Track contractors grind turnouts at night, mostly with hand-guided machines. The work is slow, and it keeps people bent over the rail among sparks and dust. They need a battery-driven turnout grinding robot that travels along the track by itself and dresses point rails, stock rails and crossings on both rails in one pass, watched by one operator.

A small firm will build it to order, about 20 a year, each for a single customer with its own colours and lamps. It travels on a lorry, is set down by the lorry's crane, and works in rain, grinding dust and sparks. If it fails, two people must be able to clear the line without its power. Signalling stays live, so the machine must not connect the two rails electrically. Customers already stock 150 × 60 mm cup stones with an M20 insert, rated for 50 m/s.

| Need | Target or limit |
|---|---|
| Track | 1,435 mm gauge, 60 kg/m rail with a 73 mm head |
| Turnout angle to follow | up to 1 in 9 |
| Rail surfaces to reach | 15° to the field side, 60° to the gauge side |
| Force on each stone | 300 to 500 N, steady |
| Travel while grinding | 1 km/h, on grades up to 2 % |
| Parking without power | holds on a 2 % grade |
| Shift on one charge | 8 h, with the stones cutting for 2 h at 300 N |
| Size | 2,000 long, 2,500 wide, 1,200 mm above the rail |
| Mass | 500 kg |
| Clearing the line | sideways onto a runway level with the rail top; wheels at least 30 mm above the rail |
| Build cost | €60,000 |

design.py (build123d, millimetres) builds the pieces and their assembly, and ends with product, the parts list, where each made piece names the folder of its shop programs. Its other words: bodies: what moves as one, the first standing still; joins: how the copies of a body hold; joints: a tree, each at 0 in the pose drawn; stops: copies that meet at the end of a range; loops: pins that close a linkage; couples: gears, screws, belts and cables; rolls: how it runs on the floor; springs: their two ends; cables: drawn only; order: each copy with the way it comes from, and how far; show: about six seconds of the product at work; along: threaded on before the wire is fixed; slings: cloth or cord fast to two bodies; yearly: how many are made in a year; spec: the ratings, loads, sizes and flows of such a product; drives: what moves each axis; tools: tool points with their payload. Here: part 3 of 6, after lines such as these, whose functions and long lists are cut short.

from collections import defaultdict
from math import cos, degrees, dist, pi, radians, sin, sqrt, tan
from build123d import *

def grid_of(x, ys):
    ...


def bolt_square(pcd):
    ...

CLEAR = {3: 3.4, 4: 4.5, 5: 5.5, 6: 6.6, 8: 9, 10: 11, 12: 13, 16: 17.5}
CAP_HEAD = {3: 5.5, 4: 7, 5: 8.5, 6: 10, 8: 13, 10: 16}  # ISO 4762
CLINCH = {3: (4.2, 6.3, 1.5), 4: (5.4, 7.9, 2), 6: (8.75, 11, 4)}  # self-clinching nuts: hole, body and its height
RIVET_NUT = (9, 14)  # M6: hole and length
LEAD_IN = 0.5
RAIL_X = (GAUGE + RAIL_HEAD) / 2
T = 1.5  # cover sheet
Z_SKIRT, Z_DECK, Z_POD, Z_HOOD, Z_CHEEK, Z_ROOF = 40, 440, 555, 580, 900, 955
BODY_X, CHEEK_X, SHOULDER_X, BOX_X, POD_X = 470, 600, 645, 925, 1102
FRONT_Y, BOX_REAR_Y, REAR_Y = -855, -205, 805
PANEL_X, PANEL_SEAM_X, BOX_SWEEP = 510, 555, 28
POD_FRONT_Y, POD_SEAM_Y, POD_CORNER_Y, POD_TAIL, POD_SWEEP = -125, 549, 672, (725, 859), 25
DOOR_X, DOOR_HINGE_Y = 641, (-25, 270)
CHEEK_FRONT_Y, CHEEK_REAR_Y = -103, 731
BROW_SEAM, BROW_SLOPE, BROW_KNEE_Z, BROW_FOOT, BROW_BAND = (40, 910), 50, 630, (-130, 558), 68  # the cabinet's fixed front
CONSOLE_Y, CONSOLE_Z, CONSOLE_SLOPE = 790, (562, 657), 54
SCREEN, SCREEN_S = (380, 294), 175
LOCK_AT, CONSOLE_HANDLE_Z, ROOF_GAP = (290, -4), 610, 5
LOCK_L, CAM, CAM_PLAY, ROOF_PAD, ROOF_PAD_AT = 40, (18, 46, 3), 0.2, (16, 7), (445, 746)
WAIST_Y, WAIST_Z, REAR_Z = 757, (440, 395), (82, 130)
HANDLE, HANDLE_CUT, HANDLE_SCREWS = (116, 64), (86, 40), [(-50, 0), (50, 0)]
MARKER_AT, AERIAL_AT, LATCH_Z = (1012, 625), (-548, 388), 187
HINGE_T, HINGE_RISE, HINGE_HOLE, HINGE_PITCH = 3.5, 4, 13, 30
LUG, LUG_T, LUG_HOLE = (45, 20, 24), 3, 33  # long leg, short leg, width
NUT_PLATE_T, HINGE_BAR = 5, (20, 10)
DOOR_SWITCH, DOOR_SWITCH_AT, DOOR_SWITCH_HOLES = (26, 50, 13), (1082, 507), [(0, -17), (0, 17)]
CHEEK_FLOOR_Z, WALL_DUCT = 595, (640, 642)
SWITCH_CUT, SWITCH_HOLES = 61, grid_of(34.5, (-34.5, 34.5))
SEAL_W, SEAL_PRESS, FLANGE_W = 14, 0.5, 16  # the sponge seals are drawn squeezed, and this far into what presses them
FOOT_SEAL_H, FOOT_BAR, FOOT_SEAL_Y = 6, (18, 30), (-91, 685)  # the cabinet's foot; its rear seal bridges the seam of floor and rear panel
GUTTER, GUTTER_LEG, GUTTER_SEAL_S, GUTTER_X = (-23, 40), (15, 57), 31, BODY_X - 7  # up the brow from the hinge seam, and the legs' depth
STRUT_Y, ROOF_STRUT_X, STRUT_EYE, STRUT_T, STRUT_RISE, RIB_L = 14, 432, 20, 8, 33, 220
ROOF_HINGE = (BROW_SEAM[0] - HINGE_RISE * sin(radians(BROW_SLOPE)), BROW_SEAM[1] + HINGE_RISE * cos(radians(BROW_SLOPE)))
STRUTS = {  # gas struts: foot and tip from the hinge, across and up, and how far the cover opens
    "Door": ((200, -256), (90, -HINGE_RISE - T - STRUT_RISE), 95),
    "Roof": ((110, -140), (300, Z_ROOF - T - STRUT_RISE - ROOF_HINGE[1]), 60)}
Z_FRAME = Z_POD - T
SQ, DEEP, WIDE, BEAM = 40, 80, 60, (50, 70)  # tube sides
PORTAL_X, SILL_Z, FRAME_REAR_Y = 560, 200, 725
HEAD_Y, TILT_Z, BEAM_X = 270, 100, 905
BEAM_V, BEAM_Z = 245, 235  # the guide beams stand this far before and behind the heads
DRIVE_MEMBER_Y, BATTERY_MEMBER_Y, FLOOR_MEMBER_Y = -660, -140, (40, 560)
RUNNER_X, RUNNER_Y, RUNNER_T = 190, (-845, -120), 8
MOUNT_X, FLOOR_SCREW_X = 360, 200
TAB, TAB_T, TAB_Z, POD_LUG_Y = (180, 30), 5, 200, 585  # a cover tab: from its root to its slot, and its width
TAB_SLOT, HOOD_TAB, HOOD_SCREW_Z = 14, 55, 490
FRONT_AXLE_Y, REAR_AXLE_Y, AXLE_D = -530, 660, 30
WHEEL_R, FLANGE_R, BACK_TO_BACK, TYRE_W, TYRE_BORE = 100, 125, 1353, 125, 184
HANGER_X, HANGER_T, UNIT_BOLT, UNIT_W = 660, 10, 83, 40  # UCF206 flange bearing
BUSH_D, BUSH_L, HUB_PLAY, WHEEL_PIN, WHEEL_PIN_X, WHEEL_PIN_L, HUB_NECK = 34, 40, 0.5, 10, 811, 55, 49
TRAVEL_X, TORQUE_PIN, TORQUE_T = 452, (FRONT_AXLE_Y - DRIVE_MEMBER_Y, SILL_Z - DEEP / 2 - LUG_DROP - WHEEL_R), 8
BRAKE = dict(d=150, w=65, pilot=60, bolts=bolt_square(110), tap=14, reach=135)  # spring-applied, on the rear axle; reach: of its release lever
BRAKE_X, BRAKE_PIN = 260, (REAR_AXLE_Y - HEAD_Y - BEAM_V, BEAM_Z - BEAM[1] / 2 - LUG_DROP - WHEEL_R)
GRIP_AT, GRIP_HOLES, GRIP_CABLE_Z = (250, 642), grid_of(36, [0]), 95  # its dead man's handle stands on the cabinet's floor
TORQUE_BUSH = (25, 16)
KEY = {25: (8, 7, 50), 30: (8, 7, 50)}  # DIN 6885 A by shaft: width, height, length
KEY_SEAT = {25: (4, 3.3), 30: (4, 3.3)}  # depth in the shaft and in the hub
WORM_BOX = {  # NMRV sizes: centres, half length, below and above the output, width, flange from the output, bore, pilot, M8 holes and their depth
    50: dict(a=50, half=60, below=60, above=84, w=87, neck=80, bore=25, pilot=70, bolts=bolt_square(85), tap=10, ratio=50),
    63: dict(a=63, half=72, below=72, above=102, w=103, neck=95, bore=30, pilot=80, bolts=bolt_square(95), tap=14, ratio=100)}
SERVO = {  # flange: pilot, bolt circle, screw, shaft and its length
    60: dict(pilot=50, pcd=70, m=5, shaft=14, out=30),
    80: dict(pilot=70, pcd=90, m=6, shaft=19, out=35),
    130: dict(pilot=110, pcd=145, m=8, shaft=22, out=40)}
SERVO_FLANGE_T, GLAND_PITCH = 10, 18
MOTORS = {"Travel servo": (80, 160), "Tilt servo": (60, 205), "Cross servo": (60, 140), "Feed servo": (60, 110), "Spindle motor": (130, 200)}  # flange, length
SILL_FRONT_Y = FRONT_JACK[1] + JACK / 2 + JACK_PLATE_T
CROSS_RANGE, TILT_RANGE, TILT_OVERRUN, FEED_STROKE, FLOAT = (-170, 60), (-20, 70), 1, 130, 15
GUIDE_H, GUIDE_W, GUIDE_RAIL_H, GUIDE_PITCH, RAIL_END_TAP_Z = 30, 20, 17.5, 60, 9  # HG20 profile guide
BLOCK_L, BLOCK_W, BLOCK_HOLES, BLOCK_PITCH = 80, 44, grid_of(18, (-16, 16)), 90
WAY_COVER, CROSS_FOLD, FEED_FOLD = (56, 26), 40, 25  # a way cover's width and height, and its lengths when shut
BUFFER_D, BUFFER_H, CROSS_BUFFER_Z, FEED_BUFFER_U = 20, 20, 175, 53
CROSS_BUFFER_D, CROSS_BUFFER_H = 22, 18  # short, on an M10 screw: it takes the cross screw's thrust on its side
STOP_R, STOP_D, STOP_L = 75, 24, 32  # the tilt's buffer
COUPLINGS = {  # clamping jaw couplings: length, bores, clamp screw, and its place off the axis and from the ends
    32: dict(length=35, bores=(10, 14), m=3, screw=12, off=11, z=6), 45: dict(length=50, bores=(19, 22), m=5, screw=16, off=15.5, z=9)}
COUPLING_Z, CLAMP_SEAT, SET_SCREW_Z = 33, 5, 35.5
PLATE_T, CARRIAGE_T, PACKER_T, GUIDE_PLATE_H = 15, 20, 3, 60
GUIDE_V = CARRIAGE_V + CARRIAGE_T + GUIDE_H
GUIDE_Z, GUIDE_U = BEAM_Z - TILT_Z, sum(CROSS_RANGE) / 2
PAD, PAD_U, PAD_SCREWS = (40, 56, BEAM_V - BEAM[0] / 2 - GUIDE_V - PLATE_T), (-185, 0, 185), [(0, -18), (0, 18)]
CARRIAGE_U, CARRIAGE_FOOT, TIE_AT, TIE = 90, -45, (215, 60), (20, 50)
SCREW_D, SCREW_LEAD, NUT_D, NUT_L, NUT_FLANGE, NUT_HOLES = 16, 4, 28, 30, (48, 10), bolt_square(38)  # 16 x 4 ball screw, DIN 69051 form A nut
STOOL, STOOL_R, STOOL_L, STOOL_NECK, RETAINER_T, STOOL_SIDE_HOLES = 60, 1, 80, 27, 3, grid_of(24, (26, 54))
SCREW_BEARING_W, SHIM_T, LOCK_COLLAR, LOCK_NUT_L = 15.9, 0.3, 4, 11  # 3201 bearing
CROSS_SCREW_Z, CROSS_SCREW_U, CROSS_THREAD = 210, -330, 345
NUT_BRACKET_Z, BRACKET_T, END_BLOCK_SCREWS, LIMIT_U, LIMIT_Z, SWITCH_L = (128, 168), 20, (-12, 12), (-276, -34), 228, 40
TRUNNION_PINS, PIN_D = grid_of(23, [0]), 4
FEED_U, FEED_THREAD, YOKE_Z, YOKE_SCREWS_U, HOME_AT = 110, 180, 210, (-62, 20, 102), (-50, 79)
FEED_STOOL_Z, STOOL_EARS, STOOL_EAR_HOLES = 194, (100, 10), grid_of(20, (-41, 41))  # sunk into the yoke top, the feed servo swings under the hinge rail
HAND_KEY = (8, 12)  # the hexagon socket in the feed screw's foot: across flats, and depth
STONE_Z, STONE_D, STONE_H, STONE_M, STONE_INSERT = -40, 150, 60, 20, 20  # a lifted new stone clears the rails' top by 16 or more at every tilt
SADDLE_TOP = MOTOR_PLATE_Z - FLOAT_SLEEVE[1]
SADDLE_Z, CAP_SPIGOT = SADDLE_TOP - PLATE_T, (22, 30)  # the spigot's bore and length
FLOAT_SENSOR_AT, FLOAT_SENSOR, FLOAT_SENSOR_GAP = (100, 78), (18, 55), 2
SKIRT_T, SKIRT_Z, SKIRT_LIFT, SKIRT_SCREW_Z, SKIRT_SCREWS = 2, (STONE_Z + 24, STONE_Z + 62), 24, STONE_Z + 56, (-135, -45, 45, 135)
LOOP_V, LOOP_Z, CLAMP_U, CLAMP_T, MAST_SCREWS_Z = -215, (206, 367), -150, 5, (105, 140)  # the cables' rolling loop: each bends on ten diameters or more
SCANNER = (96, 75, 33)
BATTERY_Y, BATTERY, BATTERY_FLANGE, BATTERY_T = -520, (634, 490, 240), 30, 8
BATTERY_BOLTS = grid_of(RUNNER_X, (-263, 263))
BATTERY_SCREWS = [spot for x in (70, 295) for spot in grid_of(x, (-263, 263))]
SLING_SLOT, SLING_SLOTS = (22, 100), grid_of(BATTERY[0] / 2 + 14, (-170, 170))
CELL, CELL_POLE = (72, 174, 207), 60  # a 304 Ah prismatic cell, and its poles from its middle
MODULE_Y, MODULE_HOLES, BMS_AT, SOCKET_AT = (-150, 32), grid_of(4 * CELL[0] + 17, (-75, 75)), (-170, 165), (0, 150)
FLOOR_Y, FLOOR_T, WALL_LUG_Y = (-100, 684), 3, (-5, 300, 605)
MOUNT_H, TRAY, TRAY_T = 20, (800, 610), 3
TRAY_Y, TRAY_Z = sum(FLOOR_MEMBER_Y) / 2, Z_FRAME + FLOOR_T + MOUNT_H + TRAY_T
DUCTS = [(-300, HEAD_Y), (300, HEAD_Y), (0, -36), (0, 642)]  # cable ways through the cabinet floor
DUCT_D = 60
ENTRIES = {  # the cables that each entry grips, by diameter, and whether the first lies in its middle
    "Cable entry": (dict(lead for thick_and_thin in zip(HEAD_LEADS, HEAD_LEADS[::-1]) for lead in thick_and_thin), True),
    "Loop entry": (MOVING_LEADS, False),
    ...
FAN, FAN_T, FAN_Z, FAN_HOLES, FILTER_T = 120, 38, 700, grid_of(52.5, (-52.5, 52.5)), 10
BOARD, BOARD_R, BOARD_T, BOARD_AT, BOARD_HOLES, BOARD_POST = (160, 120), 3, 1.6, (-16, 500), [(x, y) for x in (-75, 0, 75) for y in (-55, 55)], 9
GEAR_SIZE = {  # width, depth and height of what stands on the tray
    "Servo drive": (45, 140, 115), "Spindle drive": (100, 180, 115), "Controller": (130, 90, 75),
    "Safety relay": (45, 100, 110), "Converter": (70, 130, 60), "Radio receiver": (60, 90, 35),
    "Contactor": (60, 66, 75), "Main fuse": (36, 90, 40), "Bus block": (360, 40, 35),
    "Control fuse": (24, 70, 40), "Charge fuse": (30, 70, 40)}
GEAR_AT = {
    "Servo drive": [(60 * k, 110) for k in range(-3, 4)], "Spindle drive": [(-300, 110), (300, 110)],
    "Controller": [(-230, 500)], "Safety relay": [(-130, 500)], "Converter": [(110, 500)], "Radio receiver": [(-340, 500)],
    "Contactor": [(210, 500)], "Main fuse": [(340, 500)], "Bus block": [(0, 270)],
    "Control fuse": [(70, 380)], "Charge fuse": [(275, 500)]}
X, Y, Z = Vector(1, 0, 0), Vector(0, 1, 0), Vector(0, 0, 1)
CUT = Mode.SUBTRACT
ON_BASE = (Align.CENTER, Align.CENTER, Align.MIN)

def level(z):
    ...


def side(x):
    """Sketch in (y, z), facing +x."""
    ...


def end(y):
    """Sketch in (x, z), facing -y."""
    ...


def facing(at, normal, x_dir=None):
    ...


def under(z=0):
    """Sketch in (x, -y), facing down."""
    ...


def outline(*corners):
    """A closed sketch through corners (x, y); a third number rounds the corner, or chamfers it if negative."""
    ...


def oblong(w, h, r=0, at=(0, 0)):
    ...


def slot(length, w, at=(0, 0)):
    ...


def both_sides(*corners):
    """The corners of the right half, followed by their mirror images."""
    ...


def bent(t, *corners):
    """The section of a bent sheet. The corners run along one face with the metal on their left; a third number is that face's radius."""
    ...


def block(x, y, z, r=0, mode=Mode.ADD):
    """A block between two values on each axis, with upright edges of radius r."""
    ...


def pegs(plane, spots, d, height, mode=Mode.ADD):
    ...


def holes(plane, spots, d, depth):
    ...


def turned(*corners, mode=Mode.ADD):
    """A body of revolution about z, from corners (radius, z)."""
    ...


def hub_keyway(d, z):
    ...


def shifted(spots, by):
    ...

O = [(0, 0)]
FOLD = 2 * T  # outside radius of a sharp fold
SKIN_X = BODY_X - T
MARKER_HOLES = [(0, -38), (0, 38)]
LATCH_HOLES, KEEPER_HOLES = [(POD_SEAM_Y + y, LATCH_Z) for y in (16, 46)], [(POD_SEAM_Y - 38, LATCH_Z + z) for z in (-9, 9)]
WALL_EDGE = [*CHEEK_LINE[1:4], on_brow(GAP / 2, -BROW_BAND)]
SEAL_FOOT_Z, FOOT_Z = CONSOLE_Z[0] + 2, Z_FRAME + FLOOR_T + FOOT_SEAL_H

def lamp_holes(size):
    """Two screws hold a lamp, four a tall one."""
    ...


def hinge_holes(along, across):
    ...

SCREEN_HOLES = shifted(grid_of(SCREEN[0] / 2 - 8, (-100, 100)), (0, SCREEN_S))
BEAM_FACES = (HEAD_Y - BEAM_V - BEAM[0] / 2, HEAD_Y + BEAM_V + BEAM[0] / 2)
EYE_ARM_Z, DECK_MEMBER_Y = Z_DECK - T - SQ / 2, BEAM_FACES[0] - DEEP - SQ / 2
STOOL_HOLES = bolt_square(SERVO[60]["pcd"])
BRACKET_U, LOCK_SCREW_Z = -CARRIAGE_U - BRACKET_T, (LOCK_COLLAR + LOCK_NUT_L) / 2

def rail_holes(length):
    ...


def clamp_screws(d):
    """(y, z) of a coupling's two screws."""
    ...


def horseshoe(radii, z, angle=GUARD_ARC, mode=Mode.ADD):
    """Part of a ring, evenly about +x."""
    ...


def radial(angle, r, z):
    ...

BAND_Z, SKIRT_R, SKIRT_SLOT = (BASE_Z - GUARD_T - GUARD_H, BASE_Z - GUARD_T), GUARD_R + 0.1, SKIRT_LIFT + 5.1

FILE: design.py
def make_guard_skirt():
    """It is set higher in its slots as the stone wears."""
    with BuildPart() as p:
        horseshoe((SKIRT_R, SKIRT_R + SKIRT_T), SKIRT_Z)
        for angle in SKIRT_SCREWS:
            extrude(radial(angle, SKIRT_R - 1, SKIRT_SCREW_Z - SKIRT_LIFT / 2) * slot(SKIRT_SLOT, CLEAR[5]), 2 * SKIRT_T, mode=CUT)
    return p.part


# ================================================================ battery case and control tray
BMS, BMS_HOLES = (200, 70, 150), grid_of(108, [0])
MODULE_SCREWS = [spot for y in MODULE_Y for spot in shifted(MODULE_HOLES, (0, y))]
SOCKET_HOLES = shifted(grid_of(36, [0]), SOCKET_AT)


def make_battery_base():
    """Its four ears take the slings, and the modules' feet cover its two windows."""
    (x, y), ear, (_, length) = (BATTERY[0] / 2 + 2, BATTERY[1] / 2 + BATTERY_FLANGE + 5), BATTERY[0] / 2 + 35, SLING_SLOT
    with BuildPart() as p:
        extrude(oblong(2 * x, 2 * y, 10), BATTERY_T)
        for _, at in SLING_SLOTS[:2]:
            extrude(oblong(2 * ear, length + 40, 20, (0, at)), BATTERY_T)
        for at in SLING_SLOTS:
            extrude(slot(*SLING_SLOT, at), BATTERY_T, mode=CUT)
        for at in MODULE_Y:
            extrude(oblong(2 * RUNNER_X - SQ, CELL[1] - 30, 20, (0, at)), BATTERY_T, mode=CUT)
        top = level(BATTERY_T)
        holes(top, BATTERY_BOLTS, CLEAR[8], BATTERY_T)
        holes(top, BATTERY_SCREWS + MODULE_SCREWS, 6, BATTERY_T)
        holes(top, shifted(BMS_HOLES, BMS_AT), 4, BATTERY_T)
    return p.part


def make_battery_cover():
    (w, length, h), back = BATTERY, facing((0, BATTERY[1] / 2, 0), Y, -X)
    y = length / 2
    with BuildPart() as p:
        extrude(side(T - w / 2) * bent(T, (y + BATTERY_FLANGE, T), (y, T, T), (y, h, FOLD), (-y, h, FOLD), (-y, T, T), (-y - BATTERY_FLANGE, T)), w - 2 * T)
        holes(level(T), BATTERY_BOLTS, CLEAR[8], T)
        holes(level(T), BATTERY_SCREWS, CLEAR[6], T)
        extrude(back * oblong(56, 30, 3, SOCKET_AT), -T, mode=CUT)
        holes(back, SOCKET_HOLES, CLEAR[4], T)
    return p.part


def make_battery_end():
    with BuildPart() as p:
        extrude(outline(*both_sides((BATTERY[1] / 2, 0), (BATTERY[1] / 2, BATTERY[2], FOLD))), T)
    return p.part


MOUNTS, FLOOR_SCREWS, CABINET_SCREWS = grid_of(MOUNT_X, FLOOR_MEMBER_Y), grid_of(FLOOR_SCREW_X, FLOOR_MEMBER_Y), grid_of(SKIN_X - LUG_HOLE, WALL_LUG_Y)


def ears(name):
    return [(0, s * (GEAR_SIZE[name][1] / 2 + 8)) for s in (-1, 1)]


GEAR_SCREWS = [spot for name, spots in GEAR_AT.items() for at in spots for spot in shifted(ears(name), at)]


def make_cabinet_floor():
    with BuildPart() as p:
        block((1 - SKIN_X, SKIN_X - 1), FLOOR_Y, (0, FLOOR_T), 1)
        holes(level(FLOOR_T), MOUNTS + FLOOR_SCREWS + CABINET_SCREWS, CLEAR[6], FLOOR_T)
        holes(level(FLOOR_T), shifted(GRIP_HOLES, GRIP_AT), CLINCH[6][0], FLOOR_T)
        holes(level(FLOOR_T), DUCTS, DUCT_D, FLOOR_T)
    return p.part


def make_control_tray():
    """Its flanges run along the long edges, and carry the drives across the wide span between the mounts."""
    front, rear, top = TRAY_Y - TRAY[1] / 2, TRAY_Y + TRAY[1] / 2, level(0)
    with BuildPart() as p:
        extrude(side(-TRAY[0] / 2) * bent(TRAY_T, (front, 22), (front, -TRAY_T, 7), (rear, -TRAY_T, 7), (rear, 22)), TRAY[0])
        holes(top, MOUNTS, CLEAR[6], TRAY_T)
        holes(top, DUCTS[:2], DUCT_D + 20, TRAY_T)
        holes(top, GEAR_SCREWS, CLINCH[4][0], TRAY_T)
        holes(top, shifted(BOARD_HOLES, BOARD_AT), CLINCH[3][0], TRAY_T)
    return p.part


def make_interface_board():
    with BuildPart() as p:
        extrude(oblong(*BOARD, BOARD_R), BOARD_T)
        holes(level(BOARD_T), BOARD_HOLES, 3.2, BOARD_T)
    return p.part


# ================================================================ bought parts, to their catalogue sizes
def hexagonal(across, z, mode=Mode.ADD):
    r = across / sqrt(3)
    extrude(level(z[0]) * outline(*[(r * cos(k * pi / 3), r * sin(k * pi / 3)) for k in range(6)]), z[1] - z[0], mode=mode)


def ring(bore, d, z):
    turned((bore / 2, z[0]), (d / 2, z[0]), (d / 2, z[1]), (bore / 2, z[1]))


def plain_ring(bore, d, length):
    with BuildPart() as p:
        ring(bore, d, (0, length))
    return p.part


def make_screw(size, length):
    r = CAP_HEAD[size] / 2
    with BuildPart() as p:
        turned((0, -length), (size / 2, -length), (size / 2, 0), (r, 0), (r, size, -size / 10), (0, size))
        hexagonal(0.8 * size, (0.45 * size, size), CUT)
    return p.part


def make_button_screw(size, length):
    r, h = {4: (3.8, 2.2), 6: (5.25, 3.3)}[size]
    with BuildPart() as p:
        turned((0, -length), (size / 2, -length), (size / 2, 0), (r, 0), (r, 0.15 * h), (0.88 * r, 0.45 * h), (0.45 * r, h), (0, h))
        hexagonal(0.63 * size, (0.4 * h, h), CUT)
    return p.part

def make_set_screw():
    with BuildPart() as p:
        turned((0, -6), (3, -6, -0.6), (3, 0), (0, 0))
        hexagonal(3, (-2.3, 0), CUT)
    return p.part


def make_hinge_screw():
    with BuildPart() as p:
        turned((0, -10), (2, -10), (2, -2.48), (4.48, 0), (0, 0))
        hexagonal(2.5, (-1.8, 0), CUT)
    return p.part


def hex_bolt(length):
    with BuildPart() as p:
        hexagonal(13, (0, 5.3))
        pegs(level(-length), O, 8, length)
    return p.part


def nut(d, across, h):
    with BuildPart() as p:
        hexagonal(across, (0, h))
        pegs(level(0), O, d, h, CUT)
    return p.part


def clinch_nut(size):
    hole, d, h = CLINCH[size]
    with BuildPart() as p:
        turned((size / 2, -0.9), (hole / 2, -0.9), (hole / 2, 0), (d / 2, 0), (d / 2, h), (size / 2, h))
    return p.part


def make_rivet_nut():
    """Its flush head and its bulge are left out"""
    with BuildPart() as p:
        ring(6, RIVET_NUT[0], (-RIVET_NUT[1], 0))
    return p.part


def make_fan_nut():
    with BuildPart() as p:
        add(nut(4, 7, 3.2))
        turned((2, 3.2), (3.3, 3.2), (2.8, 5), (2, 5))
    return p.part


def make_screw_lock_nut():
    """Its collar bears on the inner ring only; its locking screw is left out"""
    with BuildPart() as p:
        ring(12, 16, (0, LOCK_COLLAR))
        extrude(level(LOCK_COLLAR) * oblong(19, 19, 3), LOCK_NUT_L - LOCK_COLLAR)
        pegs(level(0), O, 12, LOCK_NUT_L, CUT)
        holes(side(9.5), [(0, LOCK_SCREW_Z)], 2, 2)
    return p.part


def dowel(d, length):
    with BuildPart() as p:
        turned((0, 0), (d / 2, 0, -d / 10), (d / 2, length, -d / 10), (0, length))
    return p.part


def make_wheel_pin():
    with BuildPart() as p:
        turned((0, -WHEEL_PIN_L), (WHEEL_PIN / 2, -WHEEL_PIN_L, -1.5), (WHEEL_PIN / 2, 0), (9, 0), (9, 4, -1), (0, 4))
        holes(end(-WHEEL_PIN), [(0, 4.5 - WHEEL_PIN_L)], 3.2, 2 * WHEEL_PIN)
    return p.part


def make_pin_clip():
    """Its straight leg lies on y, and the other one springs over the pin."""
    wire, cradle, tip, loop = 2.5, WHEEL_PIN / 2 + 1.15, -12, 30
    with BuildPart() as p:
        with BuildLine() as path:
            Line((0, tip), (0, loop))
            ThreePointArc((0, loop), (7, loop + 7), (14, loop))
            Spline((14, loop), (cradle, -tip), tangents=(-Y, -Y))
            Line((cradle, -tip), (cradle, tip))
        with BuildSketch(end(tip)):
            Circle(wire / 2)
        sweep(path=path.line)
    return p.part


def make_torque_bush():
    d, length = TORQUE_BUSH
    with BuildPart() as p:
        turned((5.1, 0), (8, 0), (8, 1), (d / 2, 1, -LEAD_IN), (d / 2, length - 1, -LEAD_IN), (8, length - 1), (8, length), (5.1, length))
    return p.part


def make_spring_pin():
    with BuildPart() as p:
        turned((1.2, -20), (PIN_D / 2, -20, -0.4), (PIN_D / 2, 0, -0.4), (1.2, 0))
    return p.part


def make_roof_pad():
    d, h = ROOF_PAD
    with BuildPart() as p:
        turned((0, -h), (0.42 * d, -h), (d / 2, 0), (0, 0))
    return p.part


def standoff(d, across, h, stud):
    with BuildPart() as p:
        hexagonal(across, (0, h))
        pegs(level(-stud), O, d, stud)
        holes(level(h), O, d, 0.7 * h)
    return p.part


def make_e_clip():
    with BuildPart() as p:
        ring(12, 23, (0, 1.3))
        block((0, 12), (-5.2, 5.2), (0, 1.3), mode=CUT)
    return p.part


def key(d):
    """As it lies in a shaft along z."""
    w, h, length = KEY[d]
    with BuildPart() as p:
        extrude(facing((0, d / 2 - KEY_SEAT[d][0], 0), Y, Z) * slot(length, w), h)
    return p.part


def make_lock_nut():
    with BuildPart() as p:
        turned((12.5, 0), (16, 0), (19, 2), (19, 7), (12.5, 7))
        with PolarLocations(19, 4):
            Box(4, 5, 7, align=ON_BASE, mode=CUT)
    return p.part


def make_eye_bolt():
    with BuildPart() as p:
        turned((0, -27), (8, -27), (8, 0), (17.5, 0), (17.5, 5), (13, 10.5), (0, 10.5))
        with Locations(end(0) * Pos(0, 31.5)):
            Torus(24.5, 6.8)
    return p.part


def make_flange_unit():
    """UCF206: the housing, with the outer ring."""
    with BuildPart() as p:
        extrude(oblong(108, 108, 12), 13)
        turned((20.3, 0), (39, 0), (39, 31, 5), (20.3, 31))
        holes(level(31), O, 40.6, 31)
        holes(level(13), grid_of(UNIT_BOLT / 2, (-UNIT_BOLT / 2, UNIT_BOLT / 2)), 12, 13)
    return p.part


SET_SCREW_WAYS = [Vector(cos(radians(a)), sin(radians(a))) for a in (30, 150)]


def make_flange_unit_ring():
    with BuildPart() as p:
        ring(AXLE_D, 40, (2, UNIT_W))
        for way in SET_SCREW_WAYS:
            pegs(facing((0, 0, SET_SCREW_Z), way, Z), O, 6, 21, CUT)
    return p.part


def keyed_shaft(d, z, key_z, mode=Mode.ADD):
    w = 5 if d < 17 else 6
    pegs(level(z[0]), O, d, z[1] - z[0], mode)
    block((-w / 2, w / 2), (0, d / 2 + w / 2 - 0.5), key_z, mode=mode)


def rotor_form(flange, length, play, mode):
    """Shaft, magnet drum, brake disc and encoder disc."""
    r, drum = SERVO[flange]["shaft"] / 2 + 0.5 + play / 6, 0.24 * flange + play
    steps = [(r, 3), (r, -16 + play), (drum, -16 + play), (drum, -0.58 * length - play), (r, -0.58 * length - play), (r, -0.68 * length + play),
             (1.5 * drum, -0.68 * length + play), (1.5 * drum, -0.72 * length - play), (r, -0.72 * length - play), (r, 10 - length + play),
             (drum, 10 - length + play), (drum, 8 - length - play)]
    turned((0, 3), *steps, (0, steps[-1][1]), mode=mode)


def servo_plug(name):
    flange, length = MOTORS[name]
    return 0, flange / 2 + 14, (16 if flange > 100 else 36) - length


def servo_case(name):
    """The flange's face is z = 0, and the plug stands on +y."""
    flange, length = MOTORS[name]
    s = SERVO[flange]
    with BuildPart() as p:
        extrude(oblong(flange, flange, 4), 24 - length)
        extrude(level(24 - length) * oblong(flange - 6, flange - 6, 12), -24)
        pegs(level(0), O, s["pilot"] - 0.04, 3)
        holes(level(0), bolt_square(s["pcd"]), CLEAR[s["m"]], SERVO_FLANGE_T)
        corner = s["pcd"] / 2 / sqrt(2) - CAP_HEAD[s["m"]] / 2 - 1
        for at in grid_of(corner + 15, (-corner - 15, corner + 15)):
            extrude(level(-SERVO_FLANGE_T) * oblong(30, 30, 5, at), -length, mode=CUT)
        if name == "Tilt servo":  # its planetary stage is round, and motor and output turn as one piece
            turned((flange / 2 - 1, -65), (flange, -65), (flange, -SERVO_FLANGE_T), (flange / 2 - 1, -SERVO_FLANGE_T), mode=CUT)
        if name == "Spindle motor":  # its terminal box takes three single cores and the signal cable
            extrude(facing(servo_plug(name), -Y) * oblong(4 * GLAND_PITCH + 8, 24, 3), 18)
        else:
            pegs(facing(servo_plug(name), -Y), O, 20, 18)
        rotor_form(flange, length, 0.3, CUT)
    return p.part


def servo_rotor(name):
    flange, length = MOTORS[name]
    s = SERVO[flange]
    with BuildPart() as p:
        rotor_form(flange, length, 0, Mode.ADD)
        keyed_shaft(s["shaft"], (3, s["out"]), (s["out"] - 20, s["out"] - 2))
    return p.part


def worm_radius(size):
    return round(0.27 * size)


def worm_axis(size):
    """The servo's flange on a worm box: z runs into the box."""
    b = WORM_BOX[size]
    return Plane((-b["neck"], b["a"], b["w"] / 2), -Y, X)


def worm_case(size, flange):
    """z = 0 is the face that it is bolted by; the output lies along z."""
    b, s, inlet = WORM_BOX[size], SERVO[flange], worm_axis(size)
    with BuildPart() as p:
        block((-b["half"], b["half"]), (-b["below"], b["above"]), (0, b["w"]), 10)
        for z in (10, b["w"] - 22):
            block((-b["half"] + 22, b["half"] - 22), (-b["below"], 8 - b["below"]), (z, z + 12), mode=CUT)
        pegs(under(), O, b["pilot"], 2.5)
        pegs(inlet, O, s["pilot"], b["neck"] - b["half"] + 1)
        extrude(inlet * oblong(flange + 4, flange + 4, 5), 13)
        pegs(inlet, O, s["pilot"], 3.5, CUT)
        pegs(inlet, bolt_square(s["pcd"]), s["m"], 13, CUT)
        pegs(inlet, O, s["shaft"] + 8.1, 15, CUT)
        pegs(inlet.offset(14.9), O, 2 * worm_radius(size) + 0.1, b["neck"] + b["half"] - 23.1, CUT)
        holes(level(b["w"]), O, b["bore"] + 15.1, b["w"] + 3)
        pegs(level(b["w"] / 2 - 12.3), O, 2 * (b["a"] - worm_radius(size) + 1), 24.6, CUT)
        for face in (under(), level(b["w"])):
            holes(face, b["bolts"], 8, b["tap"])
    return p.part


def worm_wheel(size):
    b = WORM_BOX[size]
    with BuildPart() as p:
        ring(b["bore"], b["bore"] + 15, (0.5, b["w"]))
        ring(b["bore"], 2 * (b["a"] - worm_radius(size) - 0.5), (b["w"] / 2 - 12, b["w"] / 2 + 12))
        hub_keyway(b["bore"], (0, b["w"]))
    return p.part


def worm(size, flange):
    b, s = WORM_BOX[size], SERVO[flange]
    with BuildPart() as p:
        pegs(level(4), O, s["shaft"] + 8, 11)
        pegs(level(15), O, 2 * worm_radius(size), b["neck"] + b["half"] - 23.3)
        keyed_shaft(s["shaft"], (4, s["out"] + 2), (4, s["out"] + 2), CUT)
    return p.part


def brake_rotor_form(play, mode):
    """Its hub and its friction disc."""
    hub, disc = AXLE_D / 2 + 7.5 + play / 6, BRAKE["d"] / 2 - 15 + play
    turned((0, -3 * play), (hub, -3 * play), (hub, 18 - play), (disc, 18 - play), (disc, 26 + play), (hub, 26 + play), (hub, BRAKE["w"]), (0, BRAKE["w"]), mode=mode)


def make_parking_brake():
    """z = 0 is the face that it is bolted by. Its release lever and the post for the cable's sheath stand up; lever and case are one piece"""
    d, w, reach = BRAKE["d"], BRAKE["w"], BRAKE["reach"]
    with BuildPart() as p:
        turned((0, -2.5), (BRAKE["pilot"] / 2, -2.5), (BRAKE["pilot"] / 2, 0), (d / 2, 0, -2), (d / 2, w, -2), (0, w))
        for z in (16, w - 10):
            block((-9, 9), (d / 2 - 2, reach + 9), (z, z + 6), 4)
        holes(level(w), [(0, reach)], 2.5, w)
        holes(level(0), O, AXLE_D + 15.1, 3)
        brake_rotor_form(0.3, CUT)
        holes(under(), BRAKE["bolts"], 8, BRAKE["tap"])
    return p.part


def make_brake_rotor():
    with BuildPart() as p:
        brake_rotor_form(0, Mode.ADD)
        pegs(level(0), O, AXLE_D, BRAKE["w"], CUT)
        hub_keyway(AXLE_D, (0, BRAKE["w"]))
    return p.part


def make_release_handle():
    """Its blade is squeezed against the grip, and springs back when let go; blade and grip are one piece"""
    with BuildPart() as p:
        extrude(oblong(92, 32, 6), 4)
        turned((0, 4), (11, 4), (11, 110), (14, 114), (14, 215, 6), (0, 215))
        extrude(end(5) * outline((8, 62), (28, 62, 8), (44, 120, 30), (60, 205, 3), (52, 205, 3), (34, 124, 30), (22, 104), (8, 104)), 10)
        pegs(side(-26), [(0, GRIP_CABLE_Z)], 10, 20)
        holes(level(4), GRIP_HOLES, CLEAR[6], 4)
    return p.part


def coupling(d):
    c, r = COUPLINGS[d], d / 2
    length, middle, spots = c["length"], c["length"] / 2, clamp_screws(d)
    with BuildPart() as p:
        turned((0, 0), (r, 0, -1), (r, middle - 5), (r - 1.5, middle - 5), (r - 1.5, middle + 5), (r, middle + 5), (r, length, -1), (0, length))
        pegs(level(0), O, c["bores"][0], middle, CUT)
        keyed_shaft(c["bores"][1], (middle - 1, length), (middle - 1, length), CUT)
        for z in ((0, middle - 5), (middle + 5, length)):
            block((-0.75, 0.75), (-r, 0), z, mode=CUT)
        holes(side(0), spots, c["m"], r)
        pegs(side(0), spots, CLEAR[c["m"]], r, CUT)
        pegs(side(CLAMP_SEAT), spots, CAP_HEAD[c["m"]] + 0.5, r, CUT)
    return p.part


def guide_section(play):
    x = GUIDE_W / 2 + play
    return outline(*both_sides((x, 0), (x, 6 + play), (x - 2.5, 8.5 + play), (x - 2.5, 11.5 - play), (x, 14 - play), (x, GUIDE_RAIL_H + play, -1)))


def guide_rail(length):
    with BuildPart() as p:
        extrude(side(-length / 2) * guide_section(0), length)
        holes(level(GUIDE_RAIL_H), rail_holes(length), 6, GUIDE_RAIL_H)
        holes(level(GUIDE_RAIL_H), rail_holes(length), 9.5, 8.5)
        for s in (-1, 1):
            holes(facing((s * length / 2, 0, RAIL_END_TAP_Z), s * X), O, 5, 9.5)
    return p.part


def make_guide_block():
    with BuildPart() as p:
        block((-26, 26), (-BLOCK_W / 2, BLOCK_W / 2), (4.6, GUIDE_H))
        block((-BLOCK_L / 2, BLOCK_L / 2), (1 - BLOCK_W / 2, BLOCK_W / 2 - 1), (4.6, GUIDE_H - 1.5))
        extrude(side(-BLOCK_L / 2) * guide_section(0.04), BLOCK_L, mode=CUT)
        holes(level(GUIDE_H), BLOCK_HOLES, 5, 7)
    return p.part


def ball_screw(thread, tail=False):
    """z = 0 is the shoulder at its fixed bearing."""
    far = [(0, -thread - 10), (5, -thread - 10, -LEAD_IN), (5, -thread), (6.5, -thread), (6.5, 2 - thread), (SCREW_D / 2, 2 - thread, -1)]
    with BuildPart() as p:
        turned(*(far if tail else [(0, -thread), (SCREW_D / 2, -thread, -1)]), (SCREW_D / 2, 0), (6, 0), (6, 28), (5, 28), (5, 48, -LEAD_IN), (0, 48))
        hexagonal(5, (43, 48), CUT)  # a key holds it while the lock nut is tightened
        if not tail:  # with the power gone and the cap pulled off, a key winds the stone up: the servo's holding brake slips at 1.3 N m
            hexagonal(HAND_KEY[0], (-thread, HAND_KEY[1] - thread), CUT)
    return p.part


def make_ball_nut():
    d, t = NUT_FLANGE
    with BuildPart() as p:
        ring(SCREW_D + 0.1, d, (0, t))
        ring(SCREW_D + 0.1, NUT_D - 0.03, (-NUT_L, 0))
        holes(level(t), NUT_HOLES, CLEAR[5], t)
    return p.part


def way_cover(length, pleats):
    """From its plate on a rail's end (x = 0) to the frame whose jaws clip on a guide block; z = 0 is the rail's bed."""
    (w, h), frame, jaw = WAY_COVER, length - 1.5, BLOCK_W / 2 - 1.1

    def fold(inset):
        x, top = w / 2 - inset, h - 0.8 * inset
        return outline((-x, 0.5), (2 - x, 0.5), (2 - x, top - 2), (x - 2, top - 2), (x - 2, 0.5), (x, 0.5), (x, top), (-x, top))

    with BuildPart() as p:
        loft([side(frame * k / (2 * pleats)) * fold(6.5 * (k % 2)) for k in range(2 * pleats + 1)], ruled=True)
        for x in ((-2, 0), (frame, length)):
            block(x, (-w / 2, w / 2), (0.5, h))
        block((frame, length), (-17, 17), (0, GUIDE_RAIL_H + 1), mode=CUT)
        for s in (-1, 1):
            block((length, length + 8), sorted((s * jaw, s * (jaw + 1.2))), (6, h))
        holes(side(0), [(0, RAIL_END_TAP_Z)], CLEAR[5], 2)
    return p.part


WAY_COVERS = {  # length as drawn, and pleats
    "Inner way cover": (CROSS_FOLD - CROSS_RANGE[0], 25), "Outer way cover": (CROSS_FOLD + CROSS_RANGE[1], 25),
    "Upper way cover": (FEED_FOLD, 13), "Lower way cover": (FEED_FOLD + FEED_STROKE, 13)}
BELLOWS_FLANGE_T = 1.5
BELLOWS = {  # from its flange to the nut as drawn, pleats, its cuff's bore, and its diameter
    "Inner bellows": (BRACKET_U - NUT_FLANGE[1] - CROSS_SCREW_U - RETAINER_T, 14, NUT_FLANGE[0], 48),
    "Outer bellows": (CROSS_SCREW_U + CROSS_THREAD - BRACKET_U - NUT_L, 14, NUT_D, 48),
    "Feed bellows": (FEED_STOOL_Z - RETAINER_T - SADDLE_TOP - NUT_FLANGE[1], 12, NUT_FLANGE[0], 56)}  # it folds round the nut's body


def bellows(length, pleats, cuff, d):
    """Its square flange lies at z = 0; its cuff has a clip, and stands clear of the nut's screws."""
    r, grip = d / 2, cuff / 2 - 0.1
    last = length - (6 if cuff > NUT_D else 1)
    folds = [(r - 11.5 * (k % 2), BELLOWS_FLANGE_T + (last - BELLOWS_FLANGE_T) * k / (2 * pleats)) for k in range(2 * pleats)]
    with BuildPart() as p:
        turned(*folds, (grip + 1, last), (grip + 1, length + 8), (grip, length + 8), (grip, last), *[(x - 1.5, z) for x, z in reversed(folds)])
        extrude(oblong(STOOL - 1, STOOL - 1, 3), BELLOWS_FLANGE_T)
        holes(level(BELLOWS_FLANGE_T), O, 2 * r - 3, BELLOWS_FLANGE_T)
        holes(level(BELLOWS_FLANGE_T), STOOL_HOLES, CLEAR[5], BELLOWS_FLANGE_T)
    return p.part


def make_screw_cap():
    """It is pushed on the saddle's spigot, and covers the screw below it."""
    r, foot = NUT_D / 2 - 0.4, FEED_STOOL_Z - FEED_THREAD - 3 - SADDLE_Z
    with BuildPart() as p:
        turned((0, foot), (r + 1.5, foot, 3), (r + 1.5, 0), (r, 0), (r, foot + 1.5, 1.5), (0, foot + 1.5))
    return p.part


def make_tilt_buffer():
    with BuildPart() as p:
        turned((5.1, 0), (STOP_D / 2, 0), (STOP_D / 2, STOP_L, 2), (5.1, STOP_L))
    return p.part


def make_float_sensor():
    d, length = FLOAT_SENSOR
    with BuildPart() as p:
        turned((0, 0), (d / 2, 0), (d / 2, length, -1), (0, length))
    return p.part


def make_rail_scanner():
    """It looks down through two windows; z = 0 lies on its pad."""
    w, h, t = SCANNER
    with BuildPart() as p:
        extrude(outline((-w / 2, -h / 2, 3), (w / 2 - 25, -h / 2), (w / 2, 12 - h / 2, 3), (w / 2, h / 2, 3), (-w / 2, h / 2, 3)), t)
        for x, d in ((-30, 14), (8, 22)):
            holes(end(-h / 2), [(x, t / 2)], d, 1.5)
        holes(level(t), PAD_SCREWS, CLEAR[6], t)
    return p.part


def make_buffer():
    with BuildPart() as p:
        turned((3.1, 0), (BUFFER_D / 2, 0), (BUFFER_D / 2, BUFFER_H, 2), (3.1, BUFFER_H))
    return p.part


def make_cross_buffer():
    with BuildPart() as p:
        turned((5.1, 0), (CROSS_BUFFER_D / 2, 0), (CROSS_BUFFER_D / 2, CROSS_BUFFER_H, 2), (5.1, CROSS_BUFFER_H))
    return p.part


def make_limit_switch():
    with BuildPart() as p:
        turned((0, 0), (4, 0), (4, SWITCH_L, -1), (0, SWITCH_L))
    return p.part


def make_door_switch():
    with BuildPart() as p:
        extrude(oblong(*DOOR_SWITCH[:2], 3), DOOR_SWITCH[2])
        holes(level(DOOR_SWITCH[2]), DOOR_SWITCH_HOLES, CLEAR[4], DOOR_SWITCH[2])
    return p.part


def make_vibration_sensor():
    with BuildPart() as p:
        hexagonal(13, (0, 6))
        turned((0, -7), (3, -7), (3, 1), (6, 1), (6, 26, 1), (0, 26))
    return p.part


def make_stone():
    with BuildPart() as p:
        turned((STONE_M / 2, 0), (STONE_M / 2, -STONE_INSERT), (28, -STONE_INSERT), (34, -STONE_H), (STONE_D / 2, -STONE_H, -2), (STONE_D / 2, 0))
    return p.part


def strut_length(kind, share):
    foot, (u, w), angle = STRUTS[kind]
    a = radians(share * angle)
    return dist(foot, (u * cos(a) - w * sin(a), u * sin(a) + w * cos(a)))


def strut_stroke(kind):
    return strut_length(kind, 1) - strut_length(kind, 0)


def strut_eye(z):
    """Its spacers keep the tube clear of the rib."""
    pegs(side(-4.5), [(0, z)], 16, 9)
    pegs(side(0.5 - STRUT_EYE / 2), [(0, z)], 12, STRUT_EYE - 1)
    holes(side(STRUT_EYE), [(0, z)], 8.1, 2 * STRUT_EYE)


def strut_tube(kind):
    top = 40 + strut_stroke(kind)
    with BuildPart() as p:
        turned((0, 6), (3.5, 6), (3.5, 20), (9, 20, 2), (9, top + 12, 2), (4.05, top + 12), (4.05, top), (7.5, top), (7.5, 24), (0, 24))
        strut_eye(0)
    return p.part


def strut_rod(kind):
    length = strut_length(kind, 0)
    with BuildPart() as p:
        turned((0, 30), (7.45, 30), (7.45, 40), (4, 40), (4, length - 12), (3.5, length - 12), (3.5, length - 6), (0, length - 6))
        strut_eye(length)
    return p.part


def make_strut_pin():
    with BuildPart() as p:
        turned((0, -11), (3, -11), (3, 0), (4, 0), (4, STRUT_EYE), (6.5, STRUT_EYE), (6.5, STRUT_EYE + 5.5, -LEAD_IN), (0, STRUT_EYE + 5.5))
        hexagonal(4, (STRUT_EYE + 2.5, STRUT_EYE + 5.5), CUT)
    return p.part


def hinge_leaf(length, knuckles, s):
    """s = 1: the fixed leaf, with the pin; -1: the one that moves."""
    pitch, r = length / knuckles, HINGE_RISE - 0.2
    with BuildPart() as p:
        block((-length / 2, length / 2), sorted((s * (HINGE_RISE + 0.3), s * 20)), (0, HINGE_T), 2)
        for k in range(s < 0, knuckles, 2):
            x0, x1 = (-length / 2 + k * pitch + 0.1 * (s < 0), -length / 2 + (k + 1) * pitch - 0.1 * (s < 0))
            pegs(side(x0), [(0, HINGE_RISE)], 2 * r, x1 - x0)
            block((x0, x1), sorted((s * 1.5, s * 8)), (0.8, HINGE_T))
        pegs(side(-length / 2), [(0, HINGE_RISE)], 3 if s > 0 else 3.1, length, Mode.ADD if s > 0 else CUT)
        with Locations(level(HINGE_T)), Locations(*hinge_holes([0], s * HINGE_HOLE)):
            CounterSinkHole(CLEAR[4] / 2, 4.48, HINGE_T, 90)
    return p.part


def make_handle():
    w, h = HANDLE_CUT
    with BuildPart() as p:
        extrude(oblong(*HANDLE, 4), 6)
        chamfer(p.edges().group_by(Axis.Z)[-1], 2)
        extrude(oblong(w - 0.6, h - 0.6, 3), -14)
        extrude(side(3 - w / 2) * outline((3 - h / 2, 7), (3 - h / 2, -12.5, 12), (h / 2 - 2, -12.5, 3), (h / 2 - 2, 2), (h / 2 - 7, 2), (h / 2 - 7, 7)), w - 6, mode=CUT)
        holes(under(), HANDLE_SCREWS, 4, 5.2)
    return p.part


def lamp(size, r, t):
    with BuildPart() as p:
        extrude(oblong(*size, r), t)
        fillet(p.edges().group_by(Axis.Z)[-1], 2)
        holes(under(), lamp_holes(size), 4, 5.2)
    return p.part


def make_marker_lamp():
    with BuildPart() as p:
        extrude(slot(24, 110), 13)
        extrude(side(-15) * outline((-56, 0), (56, 0), (56, 6.5), (0, 12, 300), (-56, 6.5)), 30, mode=Mode.INTERSECT)
        holes(under(), MARKER_HOLES, 4, 5.2)
    return p.part


def make_screen():
    with BuildPart() as p:
        extrude(oblong(*SCREEN, 4), 7)
        chamfer(p.edges().group_by(Axis.Z)[-1], 2)
        extrude(oblong(SCREEN[0] - 33, SCREEN[1] - 25, 3), -42)
        extrude(level(7) * oblong(SCREEN[0] - 40, SCREEN[1] - 40), -2, mode=CUT)
        holes(under(), shifted(SCREEN_HOLES, (0, -SCREEN_S)), 4, 5.2)
    return p.part


def make_screen_glass():
    with BuildPart() as p:
        extrude(level(5) * oblong(SCREEN[0] - 40, SCREEN[1] - 40), 1.5)
    return p.part


def make_button_body():
    with BuildPart() as p:
        turned((0, -42), (9.5, -42), (9.5, -14), (11, -14), (11, 0), (14.5, 0), (14.5, 12, 2), (11.5, 12), (11.5, 4), (0, 4))
    return p.part


def make_button_cap():
    with BuildPart() as p:
        turned((0, 4), (11.4, 4), (11.4, 13.5, 1.5), (0, 13.5))
    return p.part


def make_selector_knob():
    """The lock's barrel, with the key in it."""
    with BuildPart() as p:
        add(make_button_cap())
        extrude(end(3) * outline(*both_sides((5, 13), (5, 18), (10, 22, 3), (10, 40, 4))), 6)
    return p.part


def make_stop_mushroom():
    with BuildPart() as p:
        turned((0, 4), (11.4, 4), (11.4, 20), (20, 22), (20, 31, 4), (0, 33))
    return p.part


CAM_Z = -LOCK_L - 1 - CAM[2]


def make_cam_lock():
    with BuildPart() as p:
        turned((6.05, -LOCK_L), (9.5, -LOCK_L), (9.5, 0), (13, 0), (13, 5, -2), (7.6, 5), (7.6, 1.9), (6.05, 1.9))
    return p.part


def make_lock_plug():
    with BuildPart() as p:
        turned((0, -LOCK_L - 1), (6, -LOCK_L - 1), (6, 2), (7.5, 2), (7.5, 5), (0, 5))
        block((-3.5, 3.5), (-3.5, 3.5), (CAM_Z, -LOCK_L))
        block((-1, 1), (-5, 5), (0, 5), mode=CUT)
        holes(under(CAM_Z), O, 5, 12)
    return p.part


def make_lock_cam():
    w, reach, t = CAM
    with BuildPart() as p:
        extrude(level(CAM_Z) * slot(w, reach + w / 2, (0, w / 4 - reach / 2)), t)
        extrude(level(CAM_Z) * oblong(7.1, 7.1), t, mode=CUT)
    return p.part


LATCH_PIVOT, LATCH_REACH = (26, 7), 53  # from the seam


def make_latch():
    """Its lever draws the bail past centre; lever and base are one piece"""
    with BuildPart() as p:
        block((4, 54), (-11, 11), (0, 11), 2)
        block((50, 72), (-11, 11), (8.5, 11), 4)
        holes(end(-11), [LATCH_PIVOT], 3.1, 22)
        holes(under(), [(y - POD_SEAM_Y, 0) for y, _ in LATCH_HOLES], 4, 5.2)
    return p.part


def make_latch_bail():
    x, z = LATCH_PIVOT
    with BuildPart() as p:
        for s in (-1, 1):
            pegs(side(x - LATCH_REACH), [(s * 13.5, z)], 2.9, LATCH_REACH)
        pegs(end(15.5), [(x, z), (x - LATCH_REACH, z)], 3, 31)
    return p.part


def make_latch_keeper():
    hook = LATCH_PIVOT[0] - LATCH_REACH + 2
    with BuildPart() as p:
        extrude(outline((-46, -17, 6), (-18, -10, 2), (-18, 10, 2), (-46, 17, 6)), 4.5)
        block((hook, hook + 5), (-8, 8), (4, 11))
        holes(level(4.5), shifted(KEEPER_HOLES, (-POD_SEAM_Y, -LATCH_Z)), 4, 4.5)
    return p.part


def make_aerial():
    with BuildPart() as p:
        turned((0, 0), (15, 0), (15, 6, 2), (6, 11, 5), (4, 26), (2.5, 28), (2.5, 48), (1, 50), (1, 160), (2, 160), (2, 166, 1), (0, 166))
        for z in range(80, 98, 3):  # its loading coil, as rings
            turned((0, z), (4, z, 0.9), (4, z + 2, 0.9), (0, z + 2))
    return p.part


def make_fan():
    with BuildPart() as p:
        extrude(oblong(FAN, FAN, 6), FAN_T)
        holes(level(FAN_T), O, FAN - 4, FAN_T)
        holes(level(FAN_T), FAN_HOLES, 4.3, FAN_T)
        pegs(level(0), O, 42, FAN_T - 2)
        for z in (0, FAN_T - 2):  # finger guards
            with Locations((0, 0, z)), PolarLocations(0, 2, 45, 180):
                Box(FAN - 2, 3, 2, align=ON_BASE)
            for d in range(54, FAN - 10, 14):
                ring(d - 3, d, (z, z + 2))
        with Locations((0, 0, FAN_T / 2)), PolarLocations(37, 7):
            Box(38, 22, 1.5, rotation=(35, 0, 0))
    return p.part


def make_filter():
    """A spark mesh and a mat behind a grid, on the fan's screws."""
    with BuildPart() as p:
        extrude(oblong(FAN + 4, FAN + 4, 6), FILTER_T)
        holes(level(FILTER_T), O, FAN - 6, 2)
        holes(under(), O, FAN - 6, 2)
        with Locations((0, 0, FILTER_T - 2)), PolarLocations(0, 4, 0, 180):
            Box(FAN - 4, 3, 2, align=ON_BASE)
        holes(level(FILTER_T), FAN_HOLES, CLEAR[4], FILTER_T)
    return p.part


def make_rubber_mount():
    with BuildPart() as p:
        turned((0, -18), (3, -18), (3, 0), (10, 0), (10, 4), (12.5, 4), (12.5, MOUNT_H), (3, MOUNT_H), (3, MOUNT_H - 9), (0, MOUNT_H - 9))
        hexagonal(24, (0, 4))
    return p.part


def make_side_seal():
    with BuildPart() as p:
        extrude(side(0) * bent(ROOF_GAP + SEAL_PRESS, *reversed([(CHEEK_REAR_Y, FOOT_Z + SEAL_PRESS), *WALL_EDGE])), SEAL_W)
    return p.part


def make_gutter_seal():
    """A strip along the gutter, with a pad bonded to each end. The pads cover its legs and back the side seams, down to the side seal."""
    x, top, foot, half = SKIN_X + SEAL_PRESS, -T - HINGE_BAR[1], ROOF_GAP + SEAL_PRESS - BROW_BAND, SEAL_W / 2
    low, high, under_top = *GUTTER, top - SEAL_W
    pad = outline((low, top), (low, foot), (half, foot), (half, under_top), (high, under_top), (high, top))
    with BuildPart() as p:
        extrude(side(-x) * pad, 2 * x)
        extrude(end(high) * outline(*both_sides((GUTTER_X, foot), (GUTTER_X, top, -FOLD))), high - low, mode=CUT)
        block((-x, x), (GUTTER_SEAL_S - half, GUTTER_SEAL_S + half), (top, SEAL_PRESS - T))
    return p.part


def make_sill_seal():
    with BuildPart() as p:
        block((0.5 - SKIN_X, SKIN_X - 0.5), (WAIST_Y, WAIST_Y + SEAL_W), (Z_POD - 20, CONSOLE_Z[0] + SEAL_PRESS))
    return p.part


def make_foot_seal():
    """A frame of strips with bonded corners. Its tails run on under the roof's tabs to the sill seal."""
    x, floor, top = SKIN_X - 1, Z_FRAME + FLOOR_T, FOOT_Z + SEAL_PRESS
    strip = outline((FOOT_SEAL_Y[0], Z_POD), (WAIST_Y - FOLD, Z_POD), (WAIST_Y, Z_POD - FOLD), (WAIST_Y, top), (FOOT_SEAL_Y[0], top))
    with BuildPart() as p:
        for s in (-1, 1):
            extrude(side(min(s * (x - SEAL_W), s * x)) * strip, SEAL_W)
        for y in FOOT_SEAL_Y:
            block((-x, x), (y - SEAL_W / 2, y + SEAL_W / 2), (Z_POD, top))
        block((-SKIN_X, SKIN_X), (FLOOR_Y[0], FLOOR_Y[1] + 1), (Z_FRAME, floor), mode=CUT)
    return p.part


def entry_slots(piece):
    """Each cable's diameter and its place in an entry."""
    leads, middle = ENTRIES[piece]
    names = list(leads)[middle:]
    round_it = {name: Vector(DUCT_D / 2 - 4 - leads[name] / 2, 0).rotate(Axis.Z, 360 * k / len(names)) for k, name in enumerate(names)}
    return {name: (d, *(round(c, 1) for c in tuple(round_it.get(name, Vector()))[:2])) for name, d in leads.items()}


def cable_entry(piece, t):
    r, lip = DUCT_D / 2 + 0.2, 4  # the rubber is squeezed in its hole
    with BuildPart() as p:
        turned((0, -3), (r + lip, -3, 1), (r + lip, 0), (r, 0), (r, t), (r + lip, t), (r + lip, t + 3, 1), (0, t + 3))
        for d, *at in entry_slots(piece).values():
            holes(level(t + 3), [tuple(at)], d, t + 6)
    return p.part


SWITCH_DEPTH = {"Isolator": 48, "Charge socket": 35}


def cheek_switch(name):
    with BuildPart() as p:
        extrude(oblong(80, 80, 5), 6)
        extrude(oblong(SWITCH_CUT - 1, SWITCH_CUT - 1, 6), -SWITCH_DEPTH[name])
        if name == "Isolator":
            pegs(level(6), O, 52, 6)
            block((-6, 6), (-26, 26), (12, 28), 4)
        else:
            turned((0, 6), (31, 6), (31, 22, 3), (0, 22))
        holes(under(), SWITCH_HOLES, 4, 5.2)
    return p.part


def control_gear(name):
    """A cased unit that stands on two ears."""
    w, d, h = GEAR_SIZE[name]
    with BuildPart() as p:
        extrude(oblong(w, d, 3), h)
        extrude(oblong(min(w - 4, 30), d + 30, 4), 3)
        holes(level(3), ears(name), CLEAR[4], 3)
        if "drive" in name:
            for z in range(15, h - 10, 14):
                block((w / 2 - 12, w / 2), (-d / 2, d / 2), (z, z + 7), mode=CUT)
        if name in ("Contactor", "Main fuse"):
            pegs(level(h), [(0, s * (d / 2 - 12)) for s in (-1, 1)], 18, 10)
        else:
            for s in (-1, 1):
                block((4 - w / 2, w / 2 - 4), sorted((s * (d / 2 - 3), s * (d / 2 - 15))), (h, h + 10))
    return p.part


def make_cell_module():
    """Eight prismatic cells along x between end plates, with welded links; both its poles lie on +y."""
    cell, w, h = CELL
    with BuildPart() as p:
        block((-4 * cell - 8, 4 * cell + 8), (2 - w / 2, w / 2 - 2), (0, h - 4))
        with GridLocations(cell, 1, 8, 1):
            Box(cell - 2, w, h, align=ON_BASE)
        block((-4 * cell - 26, 4 * cell + 26), (-w / 2, w / 2), (0, BATTERY_T), 4)
        for k in range(9):
            y = -CELL_POLE if k % 2 else CELL_POLE
            block((max(k - 4.7, -3.7) * cell, min(k - 3.3, 3.7) * cell), (y - 12, y + 12), (h, h + 6))
        holes(level(BATTERY_T), MODULE_HOLES, CLEAR[6], BATTERY_T)
    return p.part


def make_battery_manager():
    with BuildPart() as p:
        extrude(oblong(*BMS[:2], 4), BMS[2])
        extrude(oblong(BMS[0] + 30, 30, 4), 3)
        holes(level(3), BMS_HOLES, CLEAR[4], 3)
    return p.part


def make_battery_socket():
    with BuildPart() as p:
        extrude(oblong(86, 40, 5), 7)
        extrude(level(-14) * oblong(55, 29, 3), 50)
        holes(under(), grid_of(36, [0]), 4, 5.2)
    return p.part

# ================================================================ where each copy goes, in the order of assembly
PLACES, BODIES = defaultdict(list), {"chassis": []}
JOINS, JOINTS, COUPLES, STOPS, LOOPS, SPRINGS, SLINGS, DRIVES, TOOLS = [], [], [], [], [], [], [], [], []
HERE = Location()
ON_FLANGES = Pos(0, 0, FLANGE_R - WHEEL_R)  # off the track it stands on its wheel flanges
SIDES = {1: "right", -1: "left"}


def located(place):
    return place.location if isinstance(place, Plane) else place


def numbers(v):
    return [round(c, 4) for c in v]


class Bench:
    """Places copies in one frame, and notes on which body they ride and from where they come."""

    def __init__(self, frame, body, name=None):
        self.frame, self.body, self.name, self.steps = frame, body, name, []

    def point(self, at):
        return numbers((self.frame * Pos(Vector(at))).position)

    def way(self, direction):
        return numbers(Plane(self.frame).from_local_coords(Vector(direction)) - self.frame.position)

    def copy(self, piece, place, body):
        PLACES[piece].append(self.frame * located(place))
        BODIES.setdefault(body or self.body, []).append(name := f"{piece}-{len(PLACES[piece])}")
        return name

    def step(self, names, way, travel):
        self.steps.append({"put": names, "from": self.way(way), "travel": travel} if self.steps else {"put": names})

    def put(self, piece, *places, way=Z, travel=100, body=None, **joins):
        """joins: weld=[copies], press=[copies] and so on."""
        names = [self.copy(piece, place, body) for place in places or [HERE]]
        self.step(names, way, travel)
        JOINS.extend([name, other, how] for name in names for how, others in joins.items() for other in others)
        return names[0] if len(names) == 1 else names

    def unit(self, *parts, way=Z, travel=100):
        """The parts (piece, place, body) of one bought unit."""
        names = [self.copy(*part) for part in parts]
        self.step(names, way, travel)
        return names

    def screws(self, size, length, plane, spots, body=None, kind="Screw", travel=None):
        plane = Plane(located(plane))
        return self.put(f"{kind} M{size}x{length}", *[plane.location * Pos(*s) for s in spots], way=plane.z_dir, travel=travel or length + 2, body=body)

    def by_way_of(self, *moves):
        """The last step's way out, in several straight moves."""
        del self.steps[-1]["from"], self.steps[-1]["travel"]
        self.steps[-1]["path"] = [self.way(move) for move in moves]

    def aside(self, name, place=HERE, body=None):
        return Bench(self.frame * located(place), body or self.body, name)

    def fit(self, group, way=Z, travel=300):
        self.steps.append({"group": group.name, "steps": group.steps})
        self.steps.append({"put": ["@" + group.name], "from": self.way(way), "travel": travel})

    def joint(self, name, kind, on, at, axis, moves=None, **more):
        JOINTS.append({"name": name, "type": kind, "on": on, "moves": moves or name, "at": self.point(at), "axis": self.way(axis), **more})


def turned_over(s, low, high):
    """A left cover is its right twin, turned over between these heights."""
    return HERE if s > 0 else Pos(0, 0, low + high) * Rot(0, 180, 0)


def across(s, x, t=T):
    """A plate t thick whose inner face stands x from the middle."""
    return Pos(x if s > 0 else -x - t, 0, 0)


def half_turn(s):
    return Rot(0, 0, 0 if s > 0 else 180)


def inward(s, x):
    """Sketch in (y, z) for the left wall, in (-y, z) for the right, facing the middle."""
    return Plane((s * x, 0, 0), -s * Y, -s * X)


def outward(s, x):
    return Plane((s * x, 0, 0), s * Y, s * X)


def signed(s, spots):
    return [(s * a, b) for a, b in spots]


def behind(plane, t=T):
    """The other face of the sheet, with x reversed."""
    return Plane(plane.origin - plane.z_dir * t, -plane.x_dir, -plane.z_dir)


def at_spot(plane, spot):
    return Plane(plane.location * Pos(*spot))


def fitting(bench, piece, plane, spots, body=None):
    """A bought fitting on the outside of a sheet, screwed from behind."""
    name = bench.put(piece, plane, way=plane.z_dir, travel=60, body=body)
    bench.screws(4, 6, behind(plane), signed(-1, spots), body)
    return name


def lug(bench, plane, way, cover, spaced=False):
    """A lug with its clinch nut, welded to a cover; spaced: a sleeve under it sets the foot seal's squeeze."""
    g = bench.aside(f"lug {len(PLACES['Lug']) + 1}", plane)
    angle = g.put("Lug", weld=[cover])
    g.put("Clinch nut M6", Pos(LUG_HOLE, 0, LUG_T), travel=30, press=[angle])
    if spaced:
        g.put("Foot spacer", at_spot(under(), (LUG_HOLE, 0)), way=-Z, travel=30, weld=[angle])
    bench.fit(g, way, 100)


def upright(at, normal, up=Z):
    return Plane(at, up.cross(normal), normal)


def strut_ends(kind, hinge, across):
    """Foot and tip of a gas strut, from a point of its cover's hinge line."""
    return [Vector(hinge) + across * a + Z * z for a, z in STRUTS[kind][:2]]


def door_strut_ends(s):
    return strut_ends("Door", (s * DOOR_X, STRUT_Y, Z_POD + HINGE_RISE), s * X)


def roof_strut_ends(s):
    return strut_ends("Roof", (s * ROOF_STRUT_X, *ROOF_HINGE), Y)


def cover_tabs(s):
    """For the corner box's front and rear: the tab's hole, and the way into the cover from its wall."""
    a, y = radians(BOX_SWEEP), SILL_FRONT_Y + TAB[1] / 2
    x = PANEL_X + (y - FRONT_Y - (T + LUG_HOLE) / cos(a)) / tan(a)
    return [(Vector(s * x, y, TAB_Z), Vector(-s * sin(a), cos(a))), (Vector(s * (PORTAL_X + SQ / 2 + TAB[0]), BOX_REAR_Y - T - LUG_HOLE, TAB_Z), -Y)]


def hood_screw(s):
    """It lies on the deck member's front face, and is reached through the open door."""
    return Vector(s * (SHOULDER_X - T - LUG_HOLE), DECK_MEMBER_Y - SQ / 2, HOOD_SCREW_Z)


def head_frame(s):
    return Pos(s * RAIL_X, HEAD_Y, TILT_Z) * half_turn(s)


def guide_bed(t):
    """The pads' faces on one side of a head, in the head's frame."""
    return Pos(GUIDE_U, 0, 0) * half_turn(t) * Pos(-GUIDE_U, 0, 0) * end(GUIDE_V + PLATE_T).location


def scanner_bed(s):
    return at_spot(end(BEAM_FACES[0] - PAD[2]), (s * RAIL_X, BEAM_Z))


TRAVEL_BOX, BRAKE_BOX = Plane((TRAVEL_X, FRONT_AXLE_Y, WHEEL_R), -Y, -X), Plane((BRAKE_X, REAR_AXLE_Y, WHEEL_R), -Y, -X)
# The planes of the cable entries; the rolling loop's two ends are in a head's frame.
LOOP_START, LOOP_END = Plane((CLAMP_U, LOOP_V, LOOP_Z[0]), Y, X), Plane((-CARRIAGE_U, LOOP_V, LOOP_Z[1]), Y, -X)
SIDE_ENTRY = {s: Plane(Pos(*DUCTS[s > 0], Z_FRAME) * half_turn(s)) for s in SIDES}
FRONT_ENTRY, REAR_ENTRY = (Plane(Pos(*at, Z_FRAME) * Rot(0, 0, angle)) for at, angle in zip(DUCTS[2:], (18, -45)))
WALL_ENTRY = {s: at_spot(outward(s, SKIN_X), (s * WALL_DUCT[0], WALL_DUCT[1])) for s in SIDES}


def bearing(bench, size, place, outer_body, inner_body, way, travel=80):
    return bench.unit((f"Bearing {size} outer", place, outer_body), (f"Bearing {size} inner", place, inner_body), way=way, travel=travel)


def servo(bench, piece, place, body, rotor_body, spin=HERE):
    """A motor on its flange, with its four screws."""
    plane, flange = Plane(located(place)), MOTORS[piece][0]
    s = SERVO[flange]
    names = bench.unit((piece, plane, body), (piece + " rotor", plane.location * spin, rotor_body), way=-plane.z_dir, travel=250)
    bench.screws(s["m"], 25 if flange > 100 else 20, behind(plane, SERVO_FLANGE_T), bolt_square(s["pcd"]), body)
    return names
